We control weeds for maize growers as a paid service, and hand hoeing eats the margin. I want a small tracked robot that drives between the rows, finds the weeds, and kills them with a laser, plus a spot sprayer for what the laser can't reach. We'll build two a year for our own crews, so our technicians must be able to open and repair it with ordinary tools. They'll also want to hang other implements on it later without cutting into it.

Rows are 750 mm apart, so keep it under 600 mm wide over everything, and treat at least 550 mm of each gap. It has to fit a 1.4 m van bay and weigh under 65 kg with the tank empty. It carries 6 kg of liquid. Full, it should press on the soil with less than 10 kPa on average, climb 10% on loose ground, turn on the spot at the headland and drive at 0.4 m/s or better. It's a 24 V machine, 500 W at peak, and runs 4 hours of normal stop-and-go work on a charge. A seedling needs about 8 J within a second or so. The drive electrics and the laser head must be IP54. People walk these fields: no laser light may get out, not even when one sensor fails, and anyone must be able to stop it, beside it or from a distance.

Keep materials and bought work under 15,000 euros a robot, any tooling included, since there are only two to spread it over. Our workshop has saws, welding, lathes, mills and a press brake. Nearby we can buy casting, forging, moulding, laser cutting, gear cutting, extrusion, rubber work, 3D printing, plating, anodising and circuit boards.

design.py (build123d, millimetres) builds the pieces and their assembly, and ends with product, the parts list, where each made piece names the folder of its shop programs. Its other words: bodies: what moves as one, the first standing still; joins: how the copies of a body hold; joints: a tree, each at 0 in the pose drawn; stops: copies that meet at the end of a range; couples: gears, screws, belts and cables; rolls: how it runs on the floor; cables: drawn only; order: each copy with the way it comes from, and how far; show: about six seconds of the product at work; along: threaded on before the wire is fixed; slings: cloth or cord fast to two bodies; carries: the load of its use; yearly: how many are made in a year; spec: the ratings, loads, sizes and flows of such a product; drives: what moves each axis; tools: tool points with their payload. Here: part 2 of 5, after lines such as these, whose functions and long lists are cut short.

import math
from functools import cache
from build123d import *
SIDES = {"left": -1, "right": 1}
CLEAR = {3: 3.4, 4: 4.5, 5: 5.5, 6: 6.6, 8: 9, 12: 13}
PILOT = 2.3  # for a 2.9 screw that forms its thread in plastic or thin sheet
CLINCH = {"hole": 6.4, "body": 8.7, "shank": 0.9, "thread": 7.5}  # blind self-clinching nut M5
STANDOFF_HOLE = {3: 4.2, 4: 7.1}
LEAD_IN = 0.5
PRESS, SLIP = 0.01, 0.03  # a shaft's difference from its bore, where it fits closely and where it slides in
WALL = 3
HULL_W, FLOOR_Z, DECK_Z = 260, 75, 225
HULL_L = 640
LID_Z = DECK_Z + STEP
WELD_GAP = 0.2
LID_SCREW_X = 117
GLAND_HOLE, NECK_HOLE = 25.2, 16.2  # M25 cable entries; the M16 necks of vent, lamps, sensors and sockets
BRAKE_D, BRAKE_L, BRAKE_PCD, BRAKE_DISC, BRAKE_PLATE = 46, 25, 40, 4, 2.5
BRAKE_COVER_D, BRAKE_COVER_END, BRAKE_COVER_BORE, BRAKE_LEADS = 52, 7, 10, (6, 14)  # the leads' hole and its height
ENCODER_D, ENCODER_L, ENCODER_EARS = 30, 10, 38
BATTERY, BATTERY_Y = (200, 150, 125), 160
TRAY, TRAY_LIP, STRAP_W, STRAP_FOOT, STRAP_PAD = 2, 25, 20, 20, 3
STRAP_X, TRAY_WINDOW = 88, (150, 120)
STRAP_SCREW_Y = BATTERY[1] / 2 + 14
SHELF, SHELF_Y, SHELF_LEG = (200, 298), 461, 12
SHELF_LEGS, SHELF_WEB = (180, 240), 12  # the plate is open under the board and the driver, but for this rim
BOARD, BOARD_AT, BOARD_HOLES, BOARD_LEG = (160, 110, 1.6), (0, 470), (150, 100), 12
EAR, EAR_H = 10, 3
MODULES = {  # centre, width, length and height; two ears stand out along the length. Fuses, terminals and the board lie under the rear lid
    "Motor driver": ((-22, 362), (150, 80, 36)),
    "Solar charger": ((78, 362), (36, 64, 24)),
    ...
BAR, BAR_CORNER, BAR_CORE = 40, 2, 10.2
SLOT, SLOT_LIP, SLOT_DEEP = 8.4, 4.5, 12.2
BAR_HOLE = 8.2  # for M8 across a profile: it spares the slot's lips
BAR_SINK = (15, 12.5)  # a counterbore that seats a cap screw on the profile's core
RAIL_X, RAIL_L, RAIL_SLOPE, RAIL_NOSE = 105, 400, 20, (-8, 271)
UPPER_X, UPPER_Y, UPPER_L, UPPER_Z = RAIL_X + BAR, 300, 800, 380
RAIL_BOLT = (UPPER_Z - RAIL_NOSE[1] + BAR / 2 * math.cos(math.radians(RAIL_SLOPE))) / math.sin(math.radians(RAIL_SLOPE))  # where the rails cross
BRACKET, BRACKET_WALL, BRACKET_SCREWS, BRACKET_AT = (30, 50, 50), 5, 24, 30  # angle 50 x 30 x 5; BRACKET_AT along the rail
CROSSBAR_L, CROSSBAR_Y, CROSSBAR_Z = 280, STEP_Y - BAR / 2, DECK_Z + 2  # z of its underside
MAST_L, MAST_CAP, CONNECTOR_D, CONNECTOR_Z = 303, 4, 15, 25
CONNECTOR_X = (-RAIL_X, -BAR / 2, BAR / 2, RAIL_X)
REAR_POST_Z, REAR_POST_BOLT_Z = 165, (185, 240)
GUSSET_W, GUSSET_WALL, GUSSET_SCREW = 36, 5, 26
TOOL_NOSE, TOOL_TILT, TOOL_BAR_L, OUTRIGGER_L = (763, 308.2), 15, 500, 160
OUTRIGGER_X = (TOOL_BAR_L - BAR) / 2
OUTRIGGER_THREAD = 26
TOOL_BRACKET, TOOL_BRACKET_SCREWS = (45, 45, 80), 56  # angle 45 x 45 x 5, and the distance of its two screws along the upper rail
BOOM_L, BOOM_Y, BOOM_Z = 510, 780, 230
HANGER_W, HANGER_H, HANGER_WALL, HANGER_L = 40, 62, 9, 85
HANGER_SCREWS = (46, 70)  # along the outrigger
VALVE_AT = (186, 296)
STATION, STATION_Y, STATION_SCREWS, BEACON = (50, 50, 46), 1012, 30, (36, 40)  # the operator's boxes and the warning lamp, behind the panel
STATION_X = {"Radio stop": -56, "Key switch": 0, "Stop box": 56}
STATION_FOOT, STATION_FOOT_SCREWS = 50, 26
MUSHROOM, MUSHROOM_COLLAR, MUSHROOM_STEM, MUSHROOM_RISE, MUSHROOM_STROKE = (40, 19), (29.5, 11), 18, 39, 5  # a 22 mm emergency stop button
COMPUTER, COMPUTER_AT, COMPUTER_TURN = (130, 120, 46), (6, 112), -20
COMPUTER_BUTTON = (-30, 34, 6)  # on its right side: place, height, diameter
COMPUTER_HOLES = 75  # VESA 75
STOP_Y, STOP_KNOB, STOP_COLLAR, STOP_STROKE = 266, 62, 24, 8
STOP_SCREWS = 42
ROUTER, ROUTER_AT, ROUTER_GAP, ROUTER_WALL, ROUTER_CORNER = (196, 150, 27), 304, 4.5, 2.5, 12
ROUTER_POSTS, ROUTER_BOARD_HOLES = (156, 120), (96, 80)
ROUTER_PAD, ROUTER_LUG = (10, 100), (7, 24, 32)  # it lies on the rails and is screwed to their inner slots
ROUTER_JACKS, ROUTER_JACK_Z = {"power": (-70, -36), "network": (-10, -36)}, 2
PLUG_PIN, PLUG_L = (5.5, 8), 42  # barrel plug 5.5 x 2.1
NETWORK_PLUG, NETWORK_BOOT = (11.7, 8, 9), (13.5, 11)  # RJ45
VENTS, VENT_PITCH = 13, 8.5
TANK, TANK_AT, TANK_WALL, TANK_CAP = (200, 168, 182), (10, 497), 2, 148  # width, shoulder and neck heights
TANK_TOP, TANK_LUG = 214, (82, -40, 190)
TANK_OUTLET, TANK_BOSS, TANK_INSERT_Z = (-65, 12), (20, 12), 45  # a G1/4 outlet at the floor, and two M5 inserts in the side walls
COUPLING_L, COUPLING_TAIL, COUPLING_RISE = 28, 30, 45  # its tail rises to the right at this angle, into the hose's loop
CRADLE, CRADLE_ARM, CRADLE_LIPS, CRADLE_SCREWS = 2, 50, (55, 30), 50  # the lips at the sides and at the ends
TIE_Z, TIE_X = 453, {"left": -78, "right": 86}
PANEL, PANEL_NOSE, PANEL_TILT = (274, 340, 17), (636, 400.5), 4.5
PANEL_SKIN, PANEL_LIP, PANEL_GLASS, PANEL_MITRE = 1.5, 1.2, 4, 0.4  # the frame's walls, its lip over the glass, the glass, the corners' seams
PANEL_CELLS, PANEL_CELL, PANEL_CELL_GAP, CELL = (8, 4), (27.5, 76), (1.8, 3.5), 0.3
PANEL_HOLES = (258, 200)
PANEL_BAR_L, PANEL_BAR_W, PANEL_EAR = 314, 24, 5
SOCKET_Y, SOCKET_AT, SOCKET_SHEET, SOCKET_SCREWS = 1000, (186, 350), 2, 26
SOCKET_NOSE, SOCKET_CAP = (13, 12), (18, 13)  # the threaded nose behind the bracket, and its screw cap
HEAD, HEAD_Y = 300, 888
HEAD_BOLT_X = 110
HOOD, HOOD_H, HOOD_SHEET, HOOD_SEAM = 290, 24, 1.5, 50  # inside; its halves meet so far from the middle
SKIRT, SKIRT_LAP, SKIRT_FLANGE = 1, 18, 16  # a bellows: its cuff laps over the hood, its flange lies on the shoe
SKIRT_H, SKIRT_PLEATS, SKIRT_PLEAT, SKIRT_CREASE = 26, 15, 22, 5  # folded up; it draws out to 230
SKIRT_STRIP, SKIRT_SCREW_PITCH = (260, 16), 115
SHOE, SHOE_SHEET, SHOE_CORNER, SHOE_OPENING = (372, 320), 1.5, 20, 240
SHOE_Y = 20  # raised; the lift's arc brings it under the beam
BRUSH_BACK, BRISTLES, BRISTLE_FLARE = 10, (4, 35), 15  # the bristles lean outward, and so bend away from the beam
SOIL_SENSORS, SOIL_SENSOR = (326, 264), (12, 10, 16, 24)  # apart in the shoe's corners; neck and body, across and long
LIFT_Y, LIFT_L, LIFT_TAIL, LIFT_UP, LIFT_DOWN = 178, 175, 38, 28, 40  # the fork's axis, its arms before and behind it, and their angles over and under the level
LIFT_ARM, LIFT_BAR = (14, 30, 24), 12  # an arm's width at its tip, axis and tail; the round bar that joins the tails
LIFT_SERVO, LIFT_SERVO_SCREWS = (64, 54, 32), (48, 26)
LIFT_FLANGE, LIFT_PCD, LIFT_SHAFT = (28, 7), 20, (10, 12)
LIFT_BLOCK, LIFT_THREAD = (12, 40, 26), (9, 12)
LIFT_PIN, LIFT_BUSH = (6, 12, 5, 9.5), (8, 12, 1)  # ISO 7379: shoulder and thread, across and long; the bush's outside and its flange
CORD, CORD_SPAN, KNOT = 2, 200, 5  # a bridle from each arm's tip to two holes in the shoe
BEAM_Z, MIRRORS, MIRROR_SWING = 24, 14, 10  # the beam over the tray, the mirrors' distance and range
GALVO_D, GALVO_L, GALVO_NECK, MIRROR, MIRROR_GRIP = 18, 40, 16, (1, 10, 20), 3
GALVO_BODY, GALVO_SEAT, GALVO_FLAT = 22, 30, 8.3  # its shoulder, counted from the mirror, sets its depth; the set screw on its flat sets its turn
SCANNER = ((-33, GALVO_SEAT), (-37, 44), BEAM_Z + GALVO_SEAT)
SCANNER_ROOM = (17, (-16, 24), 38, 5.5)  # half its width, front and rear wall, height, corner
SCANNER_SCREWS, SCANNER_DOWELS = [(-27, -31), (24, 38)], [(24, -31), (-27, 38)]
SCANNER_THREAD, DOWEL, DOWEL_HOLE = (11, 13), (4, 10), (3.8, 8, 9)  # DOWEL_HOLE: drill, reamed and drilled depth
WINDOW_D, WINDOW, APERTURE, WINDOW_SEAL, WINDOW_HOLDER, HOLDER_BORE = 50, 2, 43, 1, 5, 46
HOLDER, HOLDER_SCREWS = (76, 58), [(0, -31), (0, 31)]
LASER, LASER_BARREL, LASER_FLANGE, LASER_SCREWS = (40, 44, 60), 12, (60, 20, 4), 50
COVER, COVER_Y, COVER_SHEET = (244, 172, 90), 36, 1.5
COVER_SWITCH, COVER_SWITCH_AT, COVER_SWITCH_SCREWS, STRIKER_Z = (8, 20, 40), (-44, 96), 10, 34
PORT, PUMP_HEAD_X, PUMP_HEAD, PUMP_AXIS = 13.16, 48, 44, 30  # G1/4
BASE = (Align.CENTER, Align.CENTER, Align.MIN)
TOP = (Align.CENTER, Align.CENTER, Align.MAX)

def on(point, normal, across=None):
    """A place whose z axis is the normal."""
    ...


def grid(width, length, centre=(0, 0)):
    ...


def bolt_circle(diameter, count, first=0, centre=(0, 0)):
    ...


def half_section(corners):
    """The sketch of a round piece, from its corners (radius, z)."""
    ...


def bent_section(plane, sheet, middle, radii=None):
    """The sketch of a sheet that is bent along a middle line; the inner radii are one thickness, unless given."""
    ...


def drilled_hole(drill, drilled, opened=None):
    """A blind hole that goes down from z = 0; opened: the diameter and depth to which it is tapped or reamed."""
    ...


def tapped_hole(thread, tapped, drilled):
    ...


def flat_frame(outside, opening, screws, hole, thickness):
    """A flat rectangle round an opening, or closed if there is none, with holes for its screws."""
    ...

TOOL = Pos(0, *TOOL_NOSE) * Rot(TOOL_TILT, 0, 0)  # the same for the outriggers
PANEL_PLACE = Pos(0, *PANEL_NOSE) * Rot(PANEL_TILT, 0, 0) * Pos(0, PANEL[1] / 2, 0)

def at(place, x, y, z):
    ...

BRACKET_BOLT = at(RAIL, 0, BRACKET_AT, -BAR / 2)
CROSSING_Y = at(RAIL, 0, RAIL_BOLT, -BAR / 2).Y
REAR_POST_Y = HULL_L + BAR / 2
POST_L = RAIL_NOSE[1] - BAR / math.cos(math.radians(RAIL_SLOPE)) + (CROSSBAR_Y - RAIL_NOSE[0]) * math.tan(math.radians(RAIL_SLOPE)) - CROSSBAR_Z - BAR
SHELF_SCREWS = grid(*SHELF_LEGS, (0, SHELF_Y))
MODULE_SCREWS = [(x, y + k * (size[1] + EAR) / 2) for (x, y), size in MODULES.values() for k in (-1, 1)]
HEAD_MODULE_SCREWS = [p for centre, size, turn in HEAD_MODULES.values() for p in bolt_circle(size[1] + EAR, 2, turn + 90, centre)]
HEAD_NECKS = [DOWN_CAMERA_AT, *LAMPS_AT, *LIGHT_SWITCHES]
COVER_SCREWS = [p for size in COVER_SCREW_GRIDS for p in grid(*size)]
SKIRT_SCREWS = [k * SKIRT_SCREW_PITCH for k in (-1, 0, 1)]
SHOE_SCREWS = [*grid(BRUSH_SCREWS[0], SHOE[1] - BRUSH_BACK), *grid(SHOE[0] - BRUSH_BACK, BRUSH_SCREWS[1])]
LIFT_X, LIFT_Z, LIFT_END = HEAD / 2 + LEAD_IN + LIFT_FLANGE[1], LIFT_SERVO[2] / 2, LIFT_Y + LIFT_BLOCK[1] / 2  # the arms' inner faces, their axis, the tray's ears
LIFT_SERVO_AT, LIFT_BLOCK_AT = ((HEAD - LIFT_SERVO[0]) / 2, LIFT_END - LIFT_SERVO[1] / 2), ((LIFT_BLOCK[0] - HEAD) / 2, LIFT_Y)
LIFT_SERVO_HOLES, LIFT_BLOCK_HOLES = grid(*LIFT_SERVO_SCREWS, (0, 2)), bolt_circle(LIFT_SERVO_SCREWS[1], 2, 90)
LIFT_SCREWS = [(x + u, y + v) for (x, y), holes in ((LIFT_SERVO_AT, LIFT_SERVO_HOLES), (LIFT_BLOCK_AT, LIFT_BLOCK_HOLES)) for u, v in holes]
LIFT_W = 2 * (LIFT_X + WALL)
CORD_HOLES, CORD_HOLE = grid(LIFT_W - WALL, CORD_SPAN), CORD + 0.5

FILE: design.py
def make_brake_cover():
    """Keeps dust from the brake, sheds its heat and carries the encoder."""
    with BuildPart() as cover:
        with Locations((0, 0, LEAD_IN)):
            Cylinder(BRAKE_COVER_D / 2, BRAKE_L + BRAKE_COVER_END - LEAD_IN, align=BASE)
        chamfer(cover.edges().sort_by(Axis.Z)[-1], 1)
        Cylinder(BRAKE_D / 2 + LEAD_IN, BRAKE_L, align=BASE, mode=Mode.SUBTRACT)
        Hole(BRAKE_COVER_BORE / 2)
        with Locations(bolt_circle(BRAKE_PCD, 3, 90)):
            Hole(CLEAR[3] / 2)
        with Locations(bolt_circle(ENCODER_EARS, 2)):  # M3
            Hole(3 / 2)
        with Locations(on((0, BRAKE_COVER_D / 2, BRAKE_LEADS[1]), (0, 1, 0))):
            Hole(BRAKE_LEADS[0] / 2, depth=BRAKE_LEADS[0])
    return cover.part


def make_encoder_body():
    with BuildPart() as body:
        with BuildSketch():
            SlotCenterToCenter(ENCODER_EARS, 7)
            with Locations(bolt_circle(ENCODER_EARS, 2)):
                Circle(CLEAR[3] / 2, mode=Mode.SUBTRACT)
        extrude(amount=EAR_H)
        Cylinder(ENCODER_D / 2, ENCODER_L, align=BASE)
        Cylinder(10.5, ENCODER_L - 1.5, align=BASE, mode=Mode.SUBTRACT)
    return body.part


def make_encoder_ring():
    with BuildPart() as ring:
        with Locations((0, 0, 1)):
            Cylinder(10, ENCODER_L - 3, align=BASE)
        Hole(3)
    return ring.part


# Battery and electronics

def make_battery():
    width, length, height = BATTERY
    with BuildPart() as battery:
        with BuildSketch():
            RectangleRounded(width, length, 6)
        extrude(amount=height)
        with Locations([(s * 50, length / 2 - 18, height) for s in (-1, 1)]):  # terminal posts
            Cylinder(8, 8, align=BASE)
    return battery.part


def make_battery_tray():
    half = BATTERY[0] / 2 + 2 * TRAY
    with BuildPart() as tray:
        middle = [(-half + TRAY / 2, TRAY_LIP), (-half + TRAY / 2, TRAY / 2), (half - TRAY / 2, TRAY / 2), (half - TRAY / 2, TRAY_LIP)]
        extrude(bent_section(Plane.XZ, TRAY, middle), amount=BATTERY[1] / 2 + TRAY + STRAP_FOOT, both=True)
        with Locations(grid(2 * STRAP_X, 2 * STRAP_SCREW_Y)):
            Hole(CLEAR[6] / 2)
        with BuildSketch():
            RectangleRounded(*TRAY_WINDOW, 10)
        extrude(amount=TRAY, mode=Mode.SUBTRACT)
    return tray.part


def make_battery_strap():
    leg, top = BATTERY[1] / 2 + TRAY / 2 + WELD_GAP, BATTERY[2] + STRAP_PAD - 1 + TRAY / 2
    end = BATTERY[1] / 2 + TRAY + STRAP_FOOT
    with BuildPart() as strap:
        middle = [(-end, TRAY / 2), (-leg, TRAY / 2), (-leg, top), (leg, top), (leg, TRAY / 2), (end, TRAY / 2)]
        extrude(bent_section(Plane.YZ, TRAY, middle), amount=STRAP_W / 2, both=True)
        with Locations((0, -STRAP_SCREW_Y), (0, STRAP_SCREW_Y)):
            Hole(CLEAR[6] / 2)
    return strap.part


def make_strap_pad():
    with BuildPart() as pad:
        with BuildSketch():
            RectangleRounded(STRAP_W, BATTERY[1] - STRAP_FOOT, 2)
        extrude(amount=STRAP_PAD)
    return pad.part


def make_electronics_plate():
    with BuildPart() as shelf:
        with BuildSketch():
            with Locations((0, SHELF_Y)):
                RectangleRounded(*SHELF, 6)
            with Locations(SHELF_SCREWS):
                Circle(STANDOFF_HOLE[4] / 2, mode=Mode.SUBTRACT)
            with Locations(grid(*BOARD_HOLES, BOARD_AT)):
                Circle(STANDOFF_HOLE[3] / 2, mode=Mode.SUBTRACT)
            with Locations(MODULE_SCREWS):  # M3
                Circle(3 / 2, mode=Mode.SUBTRACT)
            for centre, (width, length, _) in ((BOARD_AT, BOARD), MODULES["Motor driver"]):
                with Locations(centre):
                    RectangleRounded(width - 3 * SHELF_WEB, length - 2 * SHELF_WEB, 6, mode=Mode.SUBTRACT)
        extrude(amount=WALL)
    return shelf.part


def make_control_board():
    with BuildPart() as board:
        with BuildSketch():
            Rectangle(*BOARD[:2])
            with Locations(grid(*BOARD_HOLES)):
                Circle(1.6, mode=Mode.SUBTRACT)
        extrude(amount=BOARD[2])
    return board.part


def make_module(centre, size, fins=0):
    """A potted or housed unit with two ears; one that gets warm has fins."""
    width, length, height = size
    with BuildPart() as module:
        with BuildSketch():
            RectangleRounded(16, length + 2 * EAR, 3)
            with GridLocations(0, length + EAR, 1, 2):
                Circle(CLEAR[3] / 2, mode=Mode.SUBTRACT)
        extrude(amount=EAR_H)
        with BuildSketch():
            RectangleRounded(width, length, 2)
        extrude(amount=height)
        if fins:
            with Locations((0, 0, height)):
                with GridLocations(width / (fins + 1), 0, fins, 1):
                    Box(width / (fins + 1) / 2, length, 6, align=TOP, mode=Mode.SUBTRACT)
    return module.part


# Emergency battery switch: z = 0 is the deck's underside

def make_stop_switch():
    with BuildPart() as switch:
        with BuildSketch():
            RectangleRounded(56, 56, 8)
        extrude(amount=-58)
        Cylinder(STOP_COLLAR / 2, 8, align=BASE)
        with Locations((0, 0, -18)):
            Cylinder(10, 4 + STOP_STROKE, align=TOP, mode=Mode.SUBTRACT)
            Cylinder(5.05, 30, align=BASE, mode=Mode.SUBTRACT)
        with GridLocations(STOP_SCREWS, 0, 2, 1):
            Cylinder(5 / 2, 12, align=TOP, mode=Mode.SUBTRACT)
        with Locations([(s * 14, 10, -58) for s in (-1, 1)]):  # terminal studs
            Cylinder(5, 12, align=TOP)
    return switch.part


def make_stop_plunger():
    with BuildPart() as plunger:
        revolve(half_section([(0, -22), (9.9, -22), (9.9, -18), (5, -18), (5, 30), (4, 30), (4, 40, LEAD_IN), (0, 40)]), Axis.Z)
    return plunger.part


def make_stop_knob():
    with BuildPart() as knob:
        with BuildSketch(Plane.XZ) as section:
            Polygon((5.2, 18), (15.5, 18), (17, 34), (STOP_KNOB / 2, 42), (STOP_KNOB / 2, 48), (0, 50), (0, 43), (4, 43), (4, 30), (5.2, 30), align=None)
            fillet([v for v in section.vertices() if v.X > 16], 3)
        revolve(axis=Axis.Z)
    return knob.part


# Slotted frame

@cache
def profile_section(cells=1):
    """A profile 40 high and one or two cells wide, with slot 8."""
    half = [(SLOT / 2, 0), (SLOT / 2, -SLOT_LIP), (7, -SLOT_LIP), (7, -1.8), (10.6, -1.8), (10.6, -8.2), (6.6, -SLOT_DEEP)]
    star = [point for pair in zip(bolt_circle(9.4, 4, 45), bolt_circle(4.6, 4, 90)) for point in pair]
    cores = [(BAR * (k - (cells - 1) / 2), 0) for k in range(cells)]
    mouths = [Location((x, s * BAR / 2), 90 - 90 * s) for x, _ in cores for s in (-1, 1)] + [Location((s * cells * BAR / 2, 0), -90 * s) for s in (-1, 1)]
    with BuildSketch() as section:
        RectangleRounded(cells * BAR, BAR, BAR_CORNER)
        with Locations(mouths):
            Polygon(*[(-x, y) for x, y in half], *reversed(half), align=None, mode=Mode.SUBTRACT)
        with Locations(grid(cells * BAR - 9.5, BAR - 9.5)):
            Polygon(*star, align=None, mode=Mode.SUBTRACT)
        with Locations(cores):
            Circle(BAR_CORE / 2, mode=Mode.SUBTRACT)
            for turn in (-45, 45):
                Rectangle(15.4, 1.6, rotation=turn, mode=Mode.SUBTRACT)
        if cells > 1:
            Polygon((7.6, 18), (-7.6, 18), (-7.6, 11), (-12.2, 6.4), (-12.2, -6.4), (-7.6, -11), (-7.6, -18), (7.6, -18), (7.6, -11), (12.2, -6.4), (12.2, 6.4), (7.6, 11), align=None, mode=Mode.SUBTRACT)
    return section.sketch


CROSS_HOLES = {  # the face that it is drilled from, the distance from the start, the diameter, and a counterbore
    "Front rail": [((1, 0), RAIL_BOLT, BAR_HOLE, None)],
    "Upper rail": [((1, 0), y - UPPER_Y, BAR_HOLE, None) for y in (CROSSING_Y, REAR_POST_Y)],
    "Front post": [((0, 1), CONNECTOR_Z, CONNECTOR_D, None)],
    "Rear post": [*[((0, 1), z - REAR_POST_Z, BAR_HOLE, BAR_SINK) for z in REAR_POST_BOLT_Z], ((1, 0), UPPER_Z - REAR_POST_Z, BAR_HOLE, None)],
    "Crossbar": [((0, -1), CROSSBAR_L / 2 + x, BAR_HOLE, BAR_SINK) for x in CONNECTOR_X],
    "Tool bar": [((1, 0), TOOL_BAR_L / 2 + s * OUTRIGGER_X, CLEAR[12], None) for s in (-1, 1)],
}
REAR_POST_L = UPPER_Z + BAR / 2 - REAR_POST_Z


def profile(length, holes=()):
    with BuildPart() as bar:
        extrude(profile_section(), amount=length)
        for (x, y), distance, diameter, sink in holes:
            with Locations(on((x * BAR / 2, y * BAR / 2, distance), (x, y, 0))):
                Hole(diameter / 2)
                if sink:
                    Cylinder(sink[0] / 2, sink[1], align=TOP, mode=Mode.SUBTRACT)
    return bar.part


def make_front_rail():
    return profile(RAIL_L, CROSS_HOLES["Front rail"])


def make_upper_rail():
    return profile(UPPER_L, CROSS_HOLES["Upper rail"])


def make_rear_post():
    return profile(REAR_POST_L, CROSS_HOLES["Rear post"])


def make_tool_bar():
    return profile(TOOL_BAR_L, CROSS_HOLES["Tool bar"])


def make_boom():
    return profile(BOOM_L)


def make_front_post():  # mitred under the front rail
    with BuildPart() as post:
        add(profile(POST_L + BAR, CROSS_HOLES["Front post"]))
        split(bisect_by=Plane(Pos(0, 0, POST_L) * Rot(RAIL_SLOPE, 0, 0)), keep=Keep.BOTTOM)
    return post.part


def make_crossbar():
    return profile(CROSSBAR_L, CROSS_HOLES["Crossbar"])


def make_outrigger():
    with BuildPart() as bar:
        add(profile(OUTRIGGER_L))
        with Locations((0, 0, OUTRIGGER_L)):  # M12 in the core
            Hole(12 / 2, depth=OUTRIGGER_THREAD)
    return bar.part


def make_mast():
    with BuildPart() as mast:
        extrude(profile_section(2), amount=MAST_L)
        with Locations([on((s * BAR / 2, 0, CONNECTOR_Z), (0, 1, 0)) for s in (-1, 1)]):
            Hole(CONNECTOR_D / 2)
    return mast.part


def make_mast_cap():
    with BuildPart() as cap:
        with BuildSketch():
            RectangleRounded(2 * BAR, BAR, BAR_CORNER)
        extrude(amount=MAST_CAP)
        with GridLocations(BAR, 0, 2, 1):  # pegs
            Cylinder(BAR_CORE / 2 + 0.02, 12, align=TOP)
    return cap.part


def make_bolt_connector():
    with BuildPart() as barrel:
        Cylinder(CONNECTOR_D / 2 - 0.1, BAR - 1)
        chamfer(barrel.edges().filter_by(GeomType.CIRCLE), 1)
        with BuildSketch(Plane.XY.offset(BAR / 2)):
            RegularPolygon(3, 6, major_radius=False)
        extrude(amount=-6, mode=Mode.SUBTRACT)
        with Locations(Rot(0, 90, 0)):
            Hole(8 / 2)
    return barrel.part


def angle_bracket(size, holes):
    """A length of angle along z; its corner lies on the axis, the foot along x. Each hole: its place on the outside, and its thread."""
    foot, upright, length = size
    with BuildPart() as bracket:
        with BuildSketch():
            Polygon((0, 0), (foot, 0), (foot, BRACKET_WALL), (BRACKET_WALL, BRACKET_WALL), (BRACKET_WALL, upright), (0, upright), align=None)
        extrude(amount=length / 2, both=True)
        for (x, y, z), d in holes:
            with Locations(on((x, y, z), (0, -1, 0) if x else (-1, 0, 0))):
                Hole(CLEAR[d] / 2)
    return bracket.part


RAIL_BRACKET_HOLES = [*[((HULL_W / 2 - LID_SCREW_X, 0, k * BRACKET_SCREWS / 2), 5) for k in (-1, 1)], ((0, BRACKET_BOLT.Z - DECK_Z, 0), 8)]
TOOL_BAR_Y = OUTRIGGER_L + BAR / 2  # along the outriggers
TOOL_RISE = (UPPER_Z - at(TOOL, 0, TOOL_BAR_Y, 0).Z) / math.cos(math.radians(TOOL_TILT))  # from the tool bar to the upper rails' slots
TOOL_BRACKET_HOLES = {name: [((GUSSET_SCREW, 0, 0), 8), *[((0, y, s * z), 8) for z, y in bolt_circle(TOOL_BRACKET_SCREWS, 2, -TOOL_TILT, (0, TOOL_RISE))]] for name, s in SIDES.items()}


def make_rail_bracket():
    return angle_bracket(BRACKET, RAIL_BRACKET_HOLES)


@cache
def make_right_tool_bracket():  # stands on the tilted tool bar; its two screws in the upper rail's slot set that tilt
    return angle_bracket(TOOL_BRACKET, TOOL_BRACKET_HOLES["right"])


def make_left_tool_bracket():
    with BuildPart() as bracket:
        mirror(make_right_tool_bracket(), about=Plane.XY)
    return bracket.part


def make_gusset():
    with BuildPart() as gusset:
        with BuildSketch(Plane.XZ):
            Polygon((0, 0), (BAR, 0), (BAR, GUSSET_WALL), (GUSSET_WALL, BAR), (0, BAR), align=None)
        extrude(amount=GUSSET_W / 2, both=True)
        with Locations((GUSSET_WALL, 0, GUSSET_WALL)):
            Box(BAR, GUSSET_W - 6, BAR, align=(Align.MIN, Align.CENTER, Align.MIN), mode=Mode.SUBTRACT)
        for leg in (Plane.XY, Plane.ZY):
            with BuildSketch(leg):
                with Locations((24, 0)):
                    SlotCenterToCenter(10, 8.5)
            extrude(amount=GUSSET_WALL, both=True, mode=Mode.SUBTRACT)
    return gusset.part


HANGER_X, HANGER_Y, HANGER_Z = OUTRIGGER_X - BAR / 2, BOOM_Y - BAR / 2, BOOM_Z + BAR / 2
HANGER_BOLTS = [at(TOOL, 0, y, -BAR / 2) for y in HANGER_SCREWS]
HANGER_FOOT_BOLT = (HANGER_X - BAR / 2 - 4, BOOM_Y)


@cache
def make_right_boom_hanger():
    """Hangs the boom level under the tilted outrigger, and carries a valve."""
    top, rise = HANGER_Z + HANGER_H, HANGER_L * math.tan(math.radians(TOOL_TILT))
    with BuildPart() as hanger:
        with Locations((HANGER_X, HANGER_Y, HANGER_Z)):
            Box(HANGER_W, HANGER_WALL, HANGER_H, align=(Align.MAX, Align.MIN, Align.MIN))
            Box(HANGER_W, BAR, HANGER_WALL, align=(Align.MAX, Align.MIN, Align.MIN))
        with BuildSketch(Plane.YZ.offset(HANGER_X)):
            Polygon((HANGER_Y, HANGER_Z), (HANGER_Y + BAR, HANGER_Z), (HANGER_Y + HANGER_L, top + rise - BAR), (HANGER_Y + HANGER_L, top + rise - HANGER_WALL),
                    (HANGER_Y + HANGER_WALL, top), (HANGER_Y, top), align=None)
            with Locations([(p.Y, p.Z) for p in HANGER_BOLTS]):
                Circle(CLEAR[6] / 2, mode=Mode.SUBTRACT)
        extrude(amount=-HANGER_WALL)
        chamfer(hanger.faces().sort_by(Axis.Y)[0].edges(), 1.5)
        with Locations((*HANGER_FOOT_BOLT, HANGER_Z)):
            Hole(CLEAR[6] / 2)
        with Locations(on((VALVE_AT[0], HANGER_Y, VALVE_AT[1]), (0, -1, 0))):
            Hole(CLEAR[5] / 2)
    return hanger.part


def make_left_boom_hanger():
    with BuildPart() as hanger:
        mirror(make_right_boom_hanger(), about=Plane.YZ)
    return hanger.part


# On top

def make_computer():
    width, length, height = COMPUTER
    with BuildPart() as computer:
        with BuildSketch():
            RectangleRounded(width - 14, length - 14, 8)
        with BuildSketch(Plane.XY.offset(8)):
            RectangleRounded(width - 6, length - 6, 5)
        loft()
        with BuildSketch(Plane.XY.offset(8)):
            RectangleRounded(width, length, 5)
        extrude(amount=height - 8)
        chamfer(computer.faces().sort_by(Axis.Z)[-1].edges(), 1)
        with BuildSketch(Plane.XY.offset(27)):  # the seam between case and lid
            Rectangle(width, length)
            RectangleRounded(width - 1.6, length - 1.6, 4.2, mode=Mode.SUBTRACT)
        extrude(amount=0.8, mode=Mode.SUBTRACT)
        with Locations(on((width / 2, *COMPUTER_BUTTON[:2]), (1, 0, 0))):  # the sunk power button
            Cylinder(COMPUTER_BUTTON[2] / 2, 1.5, align=TOP, mode=Mode.SUBTRACT)
        with Locations([(x, length / 2, 18) for x in (-45, -20, 5, 30, 50)]):  # sockets
            Box(14, 4, 11, mode=Mode.SUBTRACT)
        with Locations(grid(COMPUTER_HOLES, COMPUTER_HOLES)):
            Cylinder(4 / 2, 8, align=BASE, mode=Mode.SUBTRACT)
    return computer.part


ROUTER_FLOOR = ROUTER_GAP + ROUTER_WALL
ROUTER_BOARD_Z = ROUTER_FLOOR + 6


def make_router_cover():
    width, length, height = ROUTER
    with BuildPart() as cover:
        with BuildSketch(Plane.XY.offset(ROUTER_GAP)):
            RectangleRounded(width, length, ROUTER_CORNER)
        extrude(amount=height)
        fillet(cover.faces().sort_by(Axis.Z)[-1].edges(), 2)
        with BuildSketch(Plane.XY.offset(ROUTER_GAP)):
            RectangleRounded(width - 2 * ROUTER_WALL, length - 2 * ROUTER_WALL, ROUTER_CORNER - ROUTER_WALL)
        extrude(amount=height - ROUTER_WALL, mode=Mode.SUBTRACT)
        with Locations([(x, y, ROUTER_FLOOR) for x, y in grid(*ROUTER_POSTS)]):
            Cylinder(4, height - ROUTER_WALL - 1, align=BASE)
            Cylinder(PILOT / 2, 10, align=BASE, mode=Mode.SUBTRACT)
        with BuildSketch(Plane.XY.offset(ROUTER_GAP + height)):
            with Locations((0, length / 2 - 11)):
                with GridLocations(VENT_PITCH, 0, VENTS, 1):
                    SlotOverall(8, 2, rotation=45)
        extrude(amount=-ROUTER_WALL, mode=Mode.SUBTRACT)
        with BuildSketch(Plane.XZ.offset(length / 2)):  # windows of the status lamps
            with Locations((0, ROUTER_GAP + height - 8)):
                with GridLocations(108, 0, 2, 1):
                    Rectangle(6, 5)
                with GridLocations(46, 0, 2, 1):
                    Circle(1.6)
        extrude(amount=-ROUTER_WALL, mode=Mode.SUBTRACT)
    return cover.part


def make_router_base():
    width, length, _ = ROUTER
    inset = ROUTER_WALL + 0.3
    with BuildPart() as base:
        with BuildSketch(Plane.XY.offset(ROUTER_GAP)):
            RectangleRounded(width - 2 * inset, length - 2 * inset, ROUTER_CORNER - inset)
            with Locations(grid(*ROUTER_POSTS)):
                Circle(CLEAR[3] / 2, mode=Mode.SUBTRACT)
            with Locations(*ROUTER_JACKS.values()):
                Rectangle(17, 17, mode=Mode.SUBTRACT)
        extrude(amount=ROUTER_WALL)
        thick, wide, deep = ROUTER_LUG
        with GridLocations(2 * RAIL_X - BAR + ROUTER_PAD[0], 0, 2, 1):
            Box(*ROUTER_PAD, ROUTER_GAP, align=BASE)
        with Locations([(s * (RAIL_X - BAR / 2 - thick / 2), 0, ROUTER_GAP) for s in (-1, 1)]):
            Box(thick, wide, deep + ROUTER_GAP, align=TOP)
        with Locations(on((0, 0, -BAR / 2), (1, 0, 0))):
            Hole(CLEAR[6] / 2)
        with Locations([(x, y, ROUTER_FLOOR) for x, y in grid(*ROUTER_BOARD_HOLES)]):
            Cylinder(4, ROUTER_BOARD_Z - ROUTER_FLOOR, align=BASE)
            Hole(PILOT / 2)
    return base.part


def make_router_board():
    with BuildPart() as board:
        with BuildSketch(Plane.XY.offset(ROUTER_BOARD_Z)):
            RectangleRounded(160, 92, 3)
            with Locations(grid(*ROUTER_BOARD_HOLES)):
                Circle(1.6, mode=Mode.SUBTRACT)
        extrude(amount=BOARD[2])
        with Locations([(x, y, ROUTER_BOARD_Z) for x, y in ROUTER_JACKS.values()]):
            Box(16, 16, ROUTER_BOARD_Z - ROUTER_JACK_Z, align=TOP)
        with Locations((*ROUTER_JACKS["power"], ROUTER_JACK_Z)):
            Cylinder(PLUG_PIN[0] / 2 - PRESS, PLUG_PIN[1], align=BASE, mode=Mode.SUBTRACT)
        with Locations((*ROUTER_JACKS["network"], ROUTER_JACK_Z)):
            Box(*NETWORK_PLUG, align=BASE, mode=Mode.SUBTRACT)
        with Locations((-30, -10, ROUTER_BOARD_Z), (25, -10, ROUTER_BOARD_Z)):  # radio and satellite receiver under their shields
            Box(42, 36, 7, align=BASE)
    return board.part


def make_power_plug():
    pin, depth = PLUG_PIN
    with BuildPart() as plug:
        revolve(half_section([(0, depth), (pin / 2, depth, LEAD_IN), (pin / 2, 0), (5, 0, 1), (5, -0.7 * PLUG_L), (3, -PLUG_L), (0, -PLUG_L)]), Axis.Z)
    return plug.part


def make_network_plug():
    with BuildPart() as plug:
        Box(*NETWORK_PLUG, align=BASE)
        with BuildSketch():
            RectangleRounded(*NETWORK_BOOT, 2)
        extrude(amount=-0.7 * PLUG_L)
        extrude(plug.faces().sort_by(Axis.Z)[0], amount=0.3 * PLUG_L, taper=8)
    return plug.part


CAMERA_HEAD = Pos(0, -15, 4) * Rot(100, 0, 0)  # z is the line of sight


def make_row_camera():
    """Its clip lies on the mast's cap, whose front edge is the origin."""
    with BuildPart() as head:
        with BuildSketch():
            RectangleRounded(72, 28, 12)
        extrude(amount=11, both=True)
        fillet(head.faces().sort_by(Axis.Z)[0].edges(), 8)
        fillet(head.faces().sort_by(Axis.Z)[-1].edges(), 2.5)
        with BuildSketch(Plane.XY.offset(11)):
            with Locations((-12, 0)):
                SlotOverall(35, 16)
        extrude(amount=-1.5, mode=Mode.SUBTRACT)
        with Locations((-19, 0, 9.5)):
            Cone(4, 6, 3, align=TOP, mode=Mode.SUBTRACT)
        with Locations((-7, 0, 9.5)):  # the microphone's port
            Cylinder(1.5, 1.5, align=TOP, mode=Mode.SUBTRACT)
        with BuildSketch(Plane.XY.offset(7)):  # the seam between shell and face
            Rectangle(72, 28)
            RectangleRounded(71, 27, 11.5, mode=Mode.SUBTRACT)
        extrude(amount=0.5, mode=Mode.SUBTRACT)
    with BuildPart() as camera:
        with BuildSketch(Plane.YZ) as clip:
            Polygon((-10, -6), (0, -6), (0, 0), (BAR, 0), (BAR, -28), (BAR + 6, -28), (BAR + 6, 12), (-10, 12), align=None)
            fillet(clip.vertices().group_by(Axis.X)[-1].sort_by(Axis.Y)[-1], 6)
        extrude(amount=18, both=True)
        with Locations(CAMERA_HEAD):
            add(head.part)
    return camera.part


TANK_NECK = TANK_CAP - 12
TANK_PORT = on((TANK_OUTLET[0], TANK[0] / 2 + TANK_BOSS[1], TANK_OUTLET[1]), (0, 1, 0), (1, 0, 0))
TANK_INSERTS = [on((s * (TANK[0] / 2 + WELD_GAP), 0, TANK_INSERT_Z), (s, 0, 0)) for s in (-1, 1)]


def tank_body(inset):
    width, shoulder, neck = TANK
    floor = 4 + inset if inset else 0
    with BuildPart() as body:
        with BuildSketch(Plane.XY.offset(floor)):
            RectangleRounded(width - 2 * inset, width - 2 * inset, 22 - inset)
        extrude(amount=shoulder - floor - inset / 2)
        fillet(body.faces().sort_by(Axis.Z)[0].edges(), 10 - inset)
        with BuildSketch(Plane.XY.offset(shoulder - inset / 2)):
            RectangleRounded(width - 2 * inset, width - 2 * inset, 22 - inset)
        with BuildSketch(Plane.XY.offset(neck - inset)):
            RectangleRounded(TANK_CAP + 4 - inset, TANK_CAP + 4 - inset, 50)
        loft(ruled=True)
        with Locations((0, 0, shoulder)):
            Cylinder(TANK_NECK / 2 - 2.5 * inset, TANK_TOP - shoulder, align=BASE)
    return body.part


def make_tank():
    x, y, z = TANK_LUG
    with BuildPart() as tank:
        add(tank_body(0))
        with Locations([on((s * x, y, z), (1, 0, 0), (0, 1, 0)) for s in (-1, 1)]):  # lugs for the ties
            Cylinder(3, 24)
            with Locations((0, -9, -11.5), (0, -9, 11.5)):
                Box(12, 28, 3)
        with Locations(TANK_PORT):
            Cylinder(TANK_BOSS[0] / 2, 2 * TANK_BOSS[1], align=TOP)
        add(tank_body(TANK_WALL), mode=Mode.SUBTRACT)
        with Locations(TANK_PORT):
            Cylinder(PORT / 2, 11, align=TOP, mode=Mode.SUBTRACT)
            Cylinder(4, 2 * TANK_BOSS[1], align=TOP, mode=Mode.SUBTRACT)
        with Locations(TANK_INSERTS):  # blind, moulded in
            Cylinder(7, 12, align=TOP)
            Cylinder(5 / 2, 10, align=TOP, mode=Mode.SUBTRACT)
        Cylinder(CRADLE_SCREWS, 4, align=BASE, mode=Mode.SUBTRACT)  # the bottom clears the cradle's screws
    return tank.part


def make_tank_cap():
    """z = 0 is the top of the tank's neck. It unscrews for filling; its thread and vent aren't drawn"""
    rim = TANK_CAP / 2 - 1.5
    with BuildPart() as cap:
        with BuildSketch(Plane.XZ) as section:
            Polygon((TANK_NECK / 2, -26), (rim, -26), (rim, 5), (59, 5), (58, 3), (0, 3), (0, 0), (TANK_NECK / 2, 0), align=None)
            fillet(section.vertices().group_by(Axis.X)[-1].sort_by(Axis.Y)[-1], 4)
        revolve(axis=Axis.Z)
        with Locations((0, 0, -26)):
            with PolarLocations(rim - 0.5, 20):
                Cylinder(2.2, 26, align=BASE)
    return cap.part


def make_tank_cradle():  # two screws through its side lips hold the tank down
    wall = TANK[0] / 2 + CRADLE / 2 + WELD_GAP
    with BuildPart() as cradle:
        for plane, lip in zip((Plane.XZ, Plane.YZ), CRADLE_LIPS):
            extrude(bent_section(plane, CRADLE, [(-wall, lip), (-wall, CRADLE / 2), (wall, CRADLE / 2), (wall, lip)]), amount=CRADLE_ARM / 2, both=True)
        with BuildSketch():
            RegularPolygon(TANK[0] / 2 - 10, 4)
        extrude(amount=CRADLE)
        with Locations(*grid(CRADLE_SCREWS, CRADLE_SCREWS), on((0, 0, CRADLE + TANK_INSERT_Z), (1, 0, 0))):
            Hole(CLEAR[5] / 2)
    return cradle.part


COUPLING_REACH = HULL_L + PUMP_AXIS - TANK_AT[1] - TANK_PORT.position.Y  # its tail lies in one plane with the strainer


def make_coupling_socket():
    """z = 0 lies on the tank's boss. Its valve shuts when the plug is drawn; drawn open"""
    with BuildPart() as socket:
        revolve(half_section([(3, -9), (PORT / 2, -9, LEAD_IN), (PORT / 2, 0), (10, 0, 1), (10, COUPLING_L, 1), (6, COUPLING_L), (6, 10), (3, 10)]), Axis.Z)
        with Locations((0, -10, COUPLING_L - 6)):  # the thumb latch
            Box(10, 5, 8)
    return socket.part


def make_coupling_plug():
    with BuildPart() as plug:
        revolve(half_section([(0, 10), (6 - SLIP, 10, LEAD_IN), (6 - SLIP, COUPLING_L), (7, COUPLING_L), (7, COUPLING_REACH + 7, 2), (0, COUPLING_REACH + 7)]), Axis.Z)
        with Locations(on((0, 0, COUPLING_REACH), (0, 1, 0))):
            Cylinder(5, COUPLING_TAIL, align=BASE)
            Cylinder(3, COUPLING_TAIL, align=BASE, mode=Mode.SUBTRACT)
        Cylinder(3, COUPLING_REACH + 4, align=BASE, mode=Mode.SUBTRACT)
    return plug.part


TIE_SPAN = Vector(0, TANK_AT[1] + TANK_LUG[1] - CROSSBAR_Y, LID_Z + CRADLE + TANK_LUG[2] - TIE_Z)


def make_cable_tie():
    with BuildPart() as tie:
        with BuildSketch():
            with Locations((TIE_SPAN.length / 2, 0)):
                SlotCenterToCenter(TIE_SPAN.length, 8.6)
                SlotCenterToCenter(TIE_SPAN.length, 6, mode=Mode.SUBTRACT)
        extrude(amount=2.4, both=True)
        with Locations((TIE_SPAN.length / 3, 6, 0)):
            Box(8, 6, 8)
    return tie.part

def make_panel_frame():
    width, length, height = PANEL
    with BuildPart() as frame:
        Box(width, length, height, align=BASE)
        bed = height - PANEL_LIP - PANEL_GLASS
        for inset, low, high in ((16, 0, height), (8, PANEL_SKIN, height), (PANEL_SKIN, PANEL_SKIN, bed - PANEL_SKIN), (PANEL_SKIN, bed, bed + PANEL_GLASS)):  # flange, lip, hollow, the glass's groove
            with Locations((0, 0, low)):
                Box(width - 2 * inset, length - 2 * inset, high - low, align=BASE, mode=Mode.SUBTRACT)
        with Locations(grid(*PANEL_HOLES)):
            Cylinder(CLEAR[5] / 2, PANEL_SKIN, align=BASE, mode=Mode.SUBTRACT)
        with Locations([Pos(x, y, height) * Rot(0, 0, math.copysign(45, x * y)) for x, y in grid(width, length)]):  # the mitres' seams
            Box(24, PANEL_MITRE, PANEL_MITRE, align=TOP, mode=Mode.SUBTRACT)
    return frame.part


def make_panel_cells():
    with BuildPart() as cells:
        with BuildSketch(Plane.XY.offset(PANEL[2] - PANEL_LIP)):
            with GridLocations(PANEL_CELL[0] + PANEL_CELL_GAP[0], PANEL_CELL[1] + PANEL_CELL_GAP[1], *PANEL_CELLS):
                Rectangle(*PANEL_CELL)
        extrude(amount=-CELL)
    return cells.part


def make_panel_glass():
    width, length, height = PANEL
    with BuildPart() as glass:
        with Locations((0, 0, height - PANEL_LIP)):
            Box(width - 6, length - 6, PANEL_GLASS, align=TOP)
            Box(*(count * (cell + gap) + 2 for count, cell, gap in zip(PANEL_CELLS, PANEL_CELL, PANEL_CELL_GAP)), CELL, align=TOP, mode=Mode.SUBTRACT)  # the cells are laminated under the glass; drawn flush in it
    return glass.part


def make_panel_junction_box():
    with BuildPart() as box:
        with BuildSketch(Plane.XY.offset(PANEL[2] - PANEL_LIP - PANEL_GLASS)):
            RectangleRounded(60, 50, 3)
        extrude(amount=-16)
    return box.part


PANEL_BAR_Y = {"front": at(PANEL_PLACE, 0, -PANEL_HOLES[1] / 2, 0).Y, "rear": at(PANEL_PLACE, 0, PANEL_HOLES[1] / 2, 0).Y}


def panel_screw(side, end):
    """Where a panel screw, square to the panel, meets the top of the upper rails."""
    hole = PANEL_PLACE * Pos(side * PANEL_HOLES[0] / 2, (1 if end == "rear" else -1) * PANEL_HOLES[1] / 2, 0)
    return hole * Pos(0, 0, (UPPER_Z + BAR / 2 + 0.8 - hole.position.Z) / math.cos(math.radians(PANEL_TILT))) * Rot(180, 0, 0)


def panel_bar(end):
    """Lies across the upper rails and holds the panel at its tilt."""
    with BuildPart() as bar:
        with Locations((0, PANEL_BAR_Y[end], UPPER_Z + BAR / 2)):
            Box(PANEL[0], PANEL_BAR_W, BAR, align=BASE)
            split(bisect_by=Plane(PANEL_PLACE), keep=Keep.BOTTOM)
            Box(PANEL_BAR_L, PANEL_BAR_W, PANEL_EAR, align=BASE)
            with GridLocations(2 * UPPER_X, 0, 2, 1):
                Hole(CLEAR[6] / 2)
        with Locations([panel_screw(s, end) for s in (-1, 1)]):
            CounterSinkHole(CLEAR[5] / 2, 2.24 * 5 / 2, counter_sink_angle=90)
    return bar.part


def make_front_panel_bar():
    return panel_bar("front")


def make_rear_panel_bar():
    return panel_bar("rear")


SOCKET_FACE = SOCKET_Y + 18


def make_socket_bracket():
    rail, (x, z) = UPPER_X + BAR / 2, SOCKET_AT
    middle = [(rail + SOCKET_SHEET / 2, SOCKET_Y - 12), (rail + SOCKET_SHEET / 2, SOCKET_FACE - SOCKET_SHEET / 2), (x + 17, SOCKET_FACE - SOCKET_SHEET / 2)]
    with BuildPart() as bracket:
        extrude(bent_section(Plane.XY.offset(z), SOCKET_SHEET, middle), amount=20, both=True)
        with BuildSketch(Plane.YZ.offset(rail)):
            with Locations((SOCKET_Y, z)):
                Rectangle(24, UPPER_Z + 10 - z, align=(Align.CENTER, Align.MIN))
        extrude(amount=SOCKET_SHEET)
        with Locations(on((rail, SOCKET_Y, UPPER_Z), (1, 0, 0))):
            Hole(CLEAR[6] / 2)
        with BuildSketch(Plane.XZ.offset(-SOCKET_FACE)):  # a round socket of 13 with a two-hole flange
            with Locations(SOCKET_AT):
                Circle(SOCKET_NOSE[0] / 2 + WELD_GAP)
                with GridLocations(0, SOCKET_SCREWS, 1, 2):
                    Circle(CLEAR[3] / 2)
        extrude(amount=SOCKET_SHEET, mode=Mode.SUBTRACT)
    return bracket.part


def make_charging_socket():
    """Its lead is moulded in, and its contacts lie sunk in the nose; not drawn"""
    nose, length = SOCKET_NOSE
    with BuildPart() as socket:
        with BuildSketch():
            RectangleRounded(15, 34, 3)
            with GridLocations(0, SOCKET_SCREWS, 1, 2):
                Circle(3 / 2, mode=Mode.SUBTRACT)
        extrude(amount=-5)
        revolve(half_section([(0, -18), (nose / 2, -18, 2), (nose / 2, length, LEAD_IN), (nose / 2 - 1.5, length), (nose / 2 - 1.5, 2), (0, 2)]), Axis.Z)
    return socket.part


def make_socket_cap():  # it seats on the bracket, and its O-ring seals round the nose
    (nose, length), (diameter, height) = SOCKET_NOSE, SOCKET_CAP
    mouth = SOCKET_SHEET
    with BuildPart() as cap:
        revolve(half_section([(nose / 2, mouth), (diameter / 2, mouth, LEAD_IN), (diameter / 2, mouth + height, 1), (0, mouth + height), (0, length + 1), (nose / 2, length + 1)]), Axis.Z)
        with PolarLocations(diameter / 2 + LEAD_IN, 12):  # flutes for the fingers
            Cylinder(1.2, mouth + height, align=BASE, mode=Mode.SUBTRACT)
    return cap.part


# The operator's station on the tool bar: key, warning lamp, stop button and radio stop

STATION_TOE, STATION_HEEL = (TOOL_BAR_Y + k * STATION_FOOT / 2 for k in (-1, 1))
STATION_PLACE = Pos(0, STATION_Y, at(TOOL, 0, STATION_HEEL, 0).Z + WALL)
STATION_SEATS = [TOOL * Pos(s * STATION_FOOT_SCREWS / 2, TOOL_BAR_Y, 0) for s in (-1, 1)]
STATION_HOLES = [hole for x in STATION_X.values() for hole in bolt_circle(STATION_SCREWS, 2, centre=(x, 0))]
STATION_FACE = on((0, STATION[1] / 2, STATION[2] / 2), (0, 1, 0), (1, 0, 0))  # a box's rear face


def make_station_bracket():
    """Its foot lies on the tilted tool bar, and one bend brings it level."""
    knee = WALL * math.tan(math.radians(TOOL_TILT / 2))
    foot = [tuple(at(TOOL, 0, y, z))[1:] for y, z in ((STATION_HEEL + knee, WALL), (STATION_TOE, WALL), (STATION_TOE, 0), (STATION_HEEL, 0))]
    with BuildPart() as bracket:
        with BuildSketch(Plane.YZ) as section:
            Polygon(*foot, *[(STATION_Y + STATION[1] / 2, STATION_PLACE.position.Z - z) for z in (WALL, 0)], align=None)
            for corner, radius in ((foot[0], 2 * WALL), (foot[-1], WALL)):
                fillet(section.vertices().sort_by_distance(corner)[0], radius)
        extrude(amount=STATION[0] / 2, both=True)
        with BuildSketch(Plane(STATION_PLACE)):
            RectangleRounded(2 * STATION_X["Stop box"] + STATION[0], STATION[1], 4)
        extrude(amount=-WALL)
        with Locations(STATION_SEATS):
            Hole(CLEAR[6] / 2)
        with Locations([STATION_PLACE * Pos(x, y) for x, y in STATION_HOLES]):
            Hole(CLEAR[4] / 2)
    return bracket.part


def make_station_box():
    with BuildPart() as box:
        with BuildSketch():
            RectangleRounded(*STATION[:2], 4)
        extrude(amount=STATION[2])
        with Locations(bolt_circle(STATION_SCREWS, 2)):
            Cylinder(4 / 2, 8, align=BASE, mode=Mode.SUBTRACT)
    return box.part


def make_key_switch():
    """In its box, the key to the rear; the warning lamp is screwed into the top."""
    with BuildPart() as switch:
        add(make_station_box())
        with Locations(STATION_FACE):
            Cone(14.5, 13, 14, align=BASE)
            with Locations((0, 0, 14)):  # the key, drawn as one with the switch
                Box(3, 20, 20, align=BASE)
        with Locations((0, 0, STATION[2])):
            Cylinder(16 / 2, 16, align=TOP, mode=Mode.SUBTRACT)
    return switch.part


def make_stop_box():
    """The button's stem has a shoulder that runs inside the box, under the collar."""
    diameter, height = MUSHROOM_COLLAR
    with BuildPart() as box:
        add(make_station_box())
        with Locations(STATION_FACE):
            Cylinder(diameter / 2, height, align=BASE)
            Cylinder(MUSHROOM_STEM / 2 + 0.1, height, align=BASE, mode=Mode.SUBTRACT)
            Cylinder(MUSHROOM_STEM / 2 + 2.1, MUSHROOM_STROKE + 2, align=TOP, mode=Mode.SUBTRACT)
    return box.part


def make_stop_mushroom():
    """z = 0 is the box's face."""
    (diameter, height), stem = MUSHROOM, MUSHROOM_STEM / 2
    under = MUSHROOM_RISE - height
    with BuildPart() as button:
        revolve(half_section([(0, -2), (stem + 2, -2), (stem + 2, 0), (stem, 0), (stem, under), (diameter / 2, under, 1.5), (diameter / 2, MUSHROOM_RISE), (0, MUSHROOM_RISE)]), Axis.Z)
        fillet(button.edges().sort_by(Axis.Z)[-1], height / 2)
    return button.part


def make_warning_lamp():
    diameter, height = BEACON
    with BuildPart() as lamp:
        revolve(half_section([(0, -14), (8, -14, LEAD_IN), (8, 0), (diameter / 2, 0), (diameter / 2, height), (0, height)]), Axis.Z)
        fillet(lamp.edges().sort_by(Axis.Z)[-1], diameter / 4)
    return lamp.part


# Treatment head: the origin lies under the second mirror, on the tool tray

def make_tool_tray():
    with BuildPart() as tray:
        with BuildSketch():
            RectangleRounded(HEAD, HEAD, 2 * WALL)
            for s, width in ((1, LIFT_SERVO[0]), (-1, 2 * LIFT_BLOCK[0])):  # ears for the lift
                with Locations((s * (HEAD - width) / 2, 0)):
                    RectangleRounded(width, LIFT_END, WALL, align=(Align.CENTER, Align.MIN))
            Circle(APERTURE / 2, mode=Mode.SUBTRACT)
            for spots, diameter in (([(s * HEAD_BOLT_X, BOOM_Y - HEAD_Y) for s in (-1, 1)], CLEAR[8]),
                                    (SCANNER_SCREWS + HOLDER_SCREWS + LIFT_SCREWS, CLEAR[4]), (SCANNER_DOWELS, DOWEL[0] + SLIP), (HEAD_NECKS, NECK_HOLE),
                                    ([(x, y + COVER_Y) for x, y in COVER_SCREWS], CLINCH["hole"]),
                                    (bolt_circle(COVER_SWITCH_SCREWS, 2, 90, COVER_SWITCH_AT), CLEAR[3]), (HEAD_MODULE_SCREWS, 3)):  # the last are M3
                with Locations(spots):
                    Circle(diameter / 2, mode=Mode.SUBTRACT)
        extrude(amount=-WALL)
    return tray.part


HEM_Z = -WALL - HOOD_H  # the hood's lower edge
SHOE_Z = HEM_Z - SKIRT_H  # the raised shoe's top
SKIRT_FACES = [Rot(0, 0, turn) * on((0, -HOOD / 2 - HOOD_SHEET, HEM_Z + SKIRT_LAP / 2), (0, -1, 0), (1, 0, 0)) for turn in range(0, 360, 90)]


def make_hood():
    """One of two like halves, welded under the tray: the collar that the skirt is clamped to."""
    wall = (HOOD + HOOD_SHEET) / 2
    middle = [(-wall, -HOOD_SEAM), (-wall, -wall), (wall, -wall), (wall, HOOD_SEAM)]
    with BuildPart() as hood:
        extrude(bent_section(Plane.XY.offset(HEM_Z), HOOD_SHEET, middle), amount=HOOD_H, dir=(0, 0, 1))
        with Locations([face * Pos(x, 0) for face in SKIRT_FACES for x in SKIRT_SCREWS]):
            Cylinder(PILOT / 2, HOOD_SHEET, align=TOP, mode=Mode.SUBTRACT)
    return hood.part


def make_skirt():
    """An endless bellows from the hood to the shoe, folded up."""
    cuff = HOOD + 2 * (HOOD_SHEET + SKIRT)
    waist = cuff - 2 * (SKIRT_PLEAT + SKIRT_CREASE)
    with BuildPart() as skirt:
        for inset, mode in ((0, Mode.ADD), (SKIRT_CREASE, Mode.SUBTRACT)):
            for k in range(SKIRT_PLEATS + 1):
                size = cuff - 2 * (inset + k % 2 * SKIRT_PLEAT)
                with BuildSketch(Plane.XY.offset(HEM_Z - k * (SKIRT_H - SKIRT) / SKIRT_PLEATS)):
                    Rectangle(size, size)
            loft(ruled=True, mode=mode)
        with BuildSketch(Plane.XY.offset(HEM_Z)):
            RectangleRounded(cuff, cuff, 2 * HOOD_SHEET + SKIRT)
            RectangleRounded(cuff - 2 * SKIRT, cuff - 2 * SKIRT, 2 * HOOD_SHEET, mode=Mode.SUBTRACT)
        extrude(amount=SKIRT_LAP)
        with BuildSketch(Plane.XY.offset(SHOE_Z)):
            Rectangle(waist + 2 * SKIRT_FLANGE, waist + 2 * SKIRT_FLANGE)
            Rectangle(waist, waist, mode=Mode.SUBTRACT)
        extrude(amount=SKIRT)
        with Locations([face * Pos(x, 0) for face in SKIRT_FACES for x in SKIRT_SCREWS]):
            Cylinder(CLEAR[3] / 2, SKIRT, align=BASE, mode=Mode.SUBTRACT)
    return skirt.part


def make_skirt_strip():
    return flat_frame(SKIRT_STRIP, None, [(x, 0) for x in SKIRT_SCREWS], CLEAR[3], TRAY)


def make_shoe():
    """The guard's floor: it hangs on slack cords and lies on the soil by its own weight. z = 0 is its top."""
    with BuildPart() as shoe:
        with BuildSketch():
            RectangleRounded(*SHOE, SHOE_CORNER)
            with Locations((0, -SHOE_Y)):
                RectangleRounded(SHOE_OPENING, SHOE_OPENING, WALL, mode=Mode.SUBTRACT)
            for spots, diameter in ((SHOE_SCREWS, CLEAR[4]), (grid(*SOIL_SENSORS), SOIL_SENSOR[0] + WELD_GAP), (CORD_HOLES, CORD_HOLE)):
                with Locations(spots):
                    Circle(diameter / 2, mode=Mode.SUBTRACT)
        extrude(amount=-SHOE_SHEET)
    return shoe.part


def shoe_outline(inset, z):
    with BuildSketch(Plane.XY.offset(z)) as outline:
        RectangleRounded(SHOE[0] - 2 * inset, SHOE[1] - 2 * inset, SHOE_CORNER - inset)
    return outline.sketch


def make_brush_back():
    """z = 0 lies under the shoe."""
    with BuildPart() as holder:
        extrude(shoe_outline(0, 0), amount=-BRUSH_BACK)
        extrude(shoe_outline(BRUSH_BACK, 0), amount=-BRUSH_BACK, mode=Mode.SUBTRACT)
        with Locations(SHOE_SCREWS):
            Cylinder(4 / 2, 8, align=TOP, mode=Mode.SUBTRACT)
    return holder.part


def make_bristles():
    """They close round clods and stalks; drawn as one wall"""
    thick, length = BRISTLES
    flare = length * math.tan(math.radians(BRISTLE_FLARE))
    with BuildPart() as bristles:
        for inset, mode in (((BRUSH_BACK - thick) / 2, Mode.ADD), ((BRUSH_BACK + thick) / 2, Mode.SUBTRACT)):
            loft([shoe_outline(inset, -BRUSH_BACK), shoe_outline(inset - flare, -BRUSH_BACK - length)], ruled=True, mode=mode)
    return bristles.part


def make_soil_sensor():
    """It stands on the shoe and looks down through its neck, inside the brush."""
    neck, reach, body, height = SOIL_SENSOR
    with BuildPart() as sensor:
        revolve(half_section([(0, 1 - reach), (neck / 2 - 2, 1 - reach), (neck / 2 - 2, -reach), (neck / 2, -reach, LEAD_IN), (neck / 2, 0), (body / 2, 0), (body / 2, height, 2), (0, height)]), Axis.Z)
    return sensor.part


def make_lift_arm():
    """The origin is the fork's axis. The right arm is screwed to the servo's flange; the left one takes the bush."""
    tip, boss, tail = (width / 2 for width in LIFT_ARM)
    with BuildPart() as arm:
        with BuildSketch():
            Polygon((-LIFT_TAIL, -tail), (0, -boss), (LIFT_L, -tip), (LIFT_L, tip), (0, boss), (-LIFT_TAIL, tail), align=None)
            for x, radius, hole in ((LIFT_L, tip, CORD_HOLE), (-LIFT_TAIL, tail, LIFT_BAR + WELD_GAP)):
                with Locations((x, 0)):
                    Circle(radius)
                    Circle(hole / 2, mode=Mode.SUBTRACT)
            Circle(LIFT_BUSH[0] / 2, mode=Mode.SUBTRACT)
            with Locations(bolt_circle(LIFT_PCD, 4, 45)):
                Circle(CLEAR[3] / 2, mode=Mode.SUBTRACT)
        extrude(amount=WALL)
    return arm.part


def make_bridle():
    """A cord through an arm's tip, which is the origin, with a knot on each side of it and one under each of the shoe's holes."""
    rise = math.radians(LIFT_UP)
    middle, drop = SHOE_Y - LIFT_Y + LIFT_L * math.cos(rise), SHOE_Z - LIFT_Z - LIFT_L * math.sin(rise)
    with BuildPart() as cord:
        Cylinder(CORD / 2, WALL + KNOT, rotation=(0, 90, 0))
        for s in (-1, 1):
            knot, bend = Vector(s * (WALL + KNOT + WELD_GAP) / 2, 0, 0), Vector(0, middle + s * CORD_SPAN / 2, drop + CORD)
            with Locations(on(knot, bend - knot)):
                Sphere(KNOT / 2)
                Cylinder(CORD / 2, (bend - knot).length, align=BASE)
            with Locations(bend):
                Sphere(CORD_HOLE / 2)
                Cylinder(CORD / 2, CORD + SHOE_SHEET, align=TOP)
                with Locations((0, 0, -CORD - SHOE_SHEET)):
                    Cylinder(KNOT / 2, KNOT, align=TOP)
    return cord.part


def make_lift_bar():
    with BuildPart() as bar:
        Cylinder(LIFT_BAR / 2, LIFT_W, align=BASE)
    return bar.part


def make_lift_block():
    with BuildPart() as block:
        Box(*LIFT_BLOCK, align=BASE)
        with Locations(on((0, 0, LIFT_Z), (1, 0, 0))):  # M5
            Hole(LIFT_PIN[2] / 2)
        with Locations([on((x, y, 0), (0, 0, -1)) for x, y in LIFT_BLOCK_HOLES]):
            add(tapped_hole(4, *LIFT_THREAD), mode=Mode.SUBTRACT)
    return block.part


def make_lift_servo():
    shaft, depth = LIFT_SHAFT
    with BuildPart() as case:
        Box(*LIFT_SERVO, align=BASE)
        chamfer(case.edges().filter_by(Axis.X), 2)
        with Locations(on((LIFT_SERVO[0] / 2, LIFT_Y - LIFT_SERVO_AT[1], LIFT_Z), (1, 0, 0))):
            Cylinder((shaft + SLIP) / 2, depth, align=TOP, mode=Mode.SUBTRACT)
            with Locations((0, 0, 4 - depth)):
                Cylinder(shaft / 2 + 2.1, 4.2, align=TOP, mode=Mode.SUBTRACT)
        with Locations(LIFT_SERVO_HOLES):
            Cylinder(4 / 2, 8, align=BASE, mode=Mode.SUBTRACT)
    return case.part


def make_lift_flange():
    """The servo's output; z = 0 lies on the arm, which its pilot centres."""
    (diameter, thick), (shaft, depth), pilot = LIFT_FLANGE, LIFT_SHAFT, (LIFT_BUSH[0] - SLIP) / 2
    end = -thick - LEAD_IN - depth
    with BuildPart() as flange:
        revolve(half_section([(0, end), (shaft / 2 + 2, end), (shaft / 2 + 2, end + 3.9), (shaft / 2, end + 3.9), (shaft / 2, -thick), (diameter / 2, -thick), (diameter / 2, 0, LEAD_IN),
                              (pilot, 0), (pilot, WALL, LEAD_IN), (0, WALL)]), Axis.Z)
        with Locations(bolt_circle(LIFT_PCD, 4, 45)):
            Cylinder(3 / 2, thick, align=TOP, mode=Mode.SUBTRACT)
    return flange.part


def make_lift_bush():
    outside, flange, thick = LIFT_BUSH
    bore = (LIFT_PIN[0] + 2 * SLIP) / 2
    with BuildPart() as bush:
        revolve(half_section([(bore, -WALL), (outside / 2, -WALL, 0.3), (outside / 2, 0), (flange / 2, 0), (flange / 2, thick), (bore, thick, 0.3)]), Axis.Z)
    return bush.part


def make_shoulder_screw():
    """z = 0 is the shoulder's seat."""
    shoulder, length, thread, reach = LIFT_PIN
    with BuildPart() as screw:
        revolve(half_section([(0, -reach), (thread / 2, -reach, LEAD_IN), (thread / 2, -2.4), (1.9, -2.4), (1.9, 0), (shoulder / 2, 0), (shoulder / 2, length), (5, length), (5, length + 4.5, 0.4), (0, length + 4.5)]), Axis.Z)
        with BuildSketch(Plane.XY.offset(length + 4.5)):
            RegularPolygon(1.5, 6, major_radius=False)
        extrude(amount=-2.4, mode=Mode.SUBTRACT)
    return screw.part


# The beam comes along x, meets the first mirror behind the second, and leaves downward
GALVOS = {"mirror across": on((0, MIRRORS, BEAM_Z), (0, 0, 1), (-1, -1, 0)), "mirror along": on((0, 0, BEAM_Z), (1, 0, 0), (0, 1, -1))}
GALVO_SCREW = Rot(0, 0, 135) * on((GALVO_FLAT, 0, GALVO_SEAT - 7), (1, 0, 0))  # where the set screw's tip meets the flat
LASER_PLACE = on((SCANNER[0][0], MIRRORS, BEAM_Z), (-1, 0, 0), (0, -1, 0))


def make_scanner_block():
    """The window, the laser's barrel and the galvanometers close its mirror room against dust."""
    (x0, x1), (y0, y1), height = SCANNER
    half, (near, back), roof, corner = SCANNER_ROOM
    with BuildPart() as block:
        with Locations((x0, y0)):
            Box(x1 - x0, y1 - y0, height, align=Align.MIN)
        with BuildSketch():
            with Locations((0, near)):
                RectangleRounded(2 * half, back - near, corner, align=(Align.CENTER, Align.MIN))
        extrude(amount=roof, mode=Mode.SUBTRACT)
        for mouth, bore in (*[(place * Pos(0, 0, GALVO_SEAT), GALVO_D) for place in GALVOS.values()], (LASER_PLACE, LASER_BARREL)):
            with Locations(mouth):
                CounterSinkHole(bore / 2, bore / 2 + LEAD_IN, depth=GALVO_SEAT - 10, counter_sink_angle=90)
        with Locations([place * GALVO_SCREW for place in GALVOS.values()]):  # M4
            Cylinder(4 / 2, GALVO_SEAT, align=BASE, mode=Mode.SUBTRACT)
        with Locations(*[on((x, y, 0), (0, 0, -1)) for x, y in SCANNER_SCREWS + HOLDER_SCREWS], *[LASER_PLACE * Pos(x, y) for x, y in bolt_circle(LASER_SCREWS, 2)]):
            add(tapped_hole(4, *SCANNER_THREAD), mode=Mode.SUBTRACT)
        drill, reamed, drilled = DOWEL_HOLE
        with Locations([on((x, y, 0), (0, 0, -1)) for x, y in SCANNER_DOWELS]):
            add(drilled_hole(drill, drilled, (DOWEL[0], reamed)), mode=Mode.SUBTRACT)
    return block.part


def make_galvanometer():
    """z is the mirror's axis, the origin its centre."""
    nose, end = (GALVO_D - SLIP) / 2, GALVO_NECK + GALVO_L
    with BuildPart() as stator:
        revolve(half_section([(1.52, GALVO_NECK), (nose, GALVO_NECK, LEAD_IN), (nose, GALVO_SEAT), (GALVO_BODY / 2, GALVO_SEAT), (GALVO_BODY / 2, end, LEAD_IN),
                              (0, end), (0, end - 4), (1.52, end - 4)]), Axis.Z)
        with Locations((0, 0, GALVO_NECK + GALVO_L / 2)):
            Cylinder(3.3, 20.2, mode=Mode.SUBTRACT)
        with Locations(GALVO_SCREW):
            Box(8, 8, 2, align=BASE, mode=Mode.SUBTRACT)
    return stator.part


def make_scan_mirror():
    with BuildPart() as plate:
        Box(*MIRROR)
        chamfer(plate.edges().filter_by(Axis.X), 2)
    return plate.part
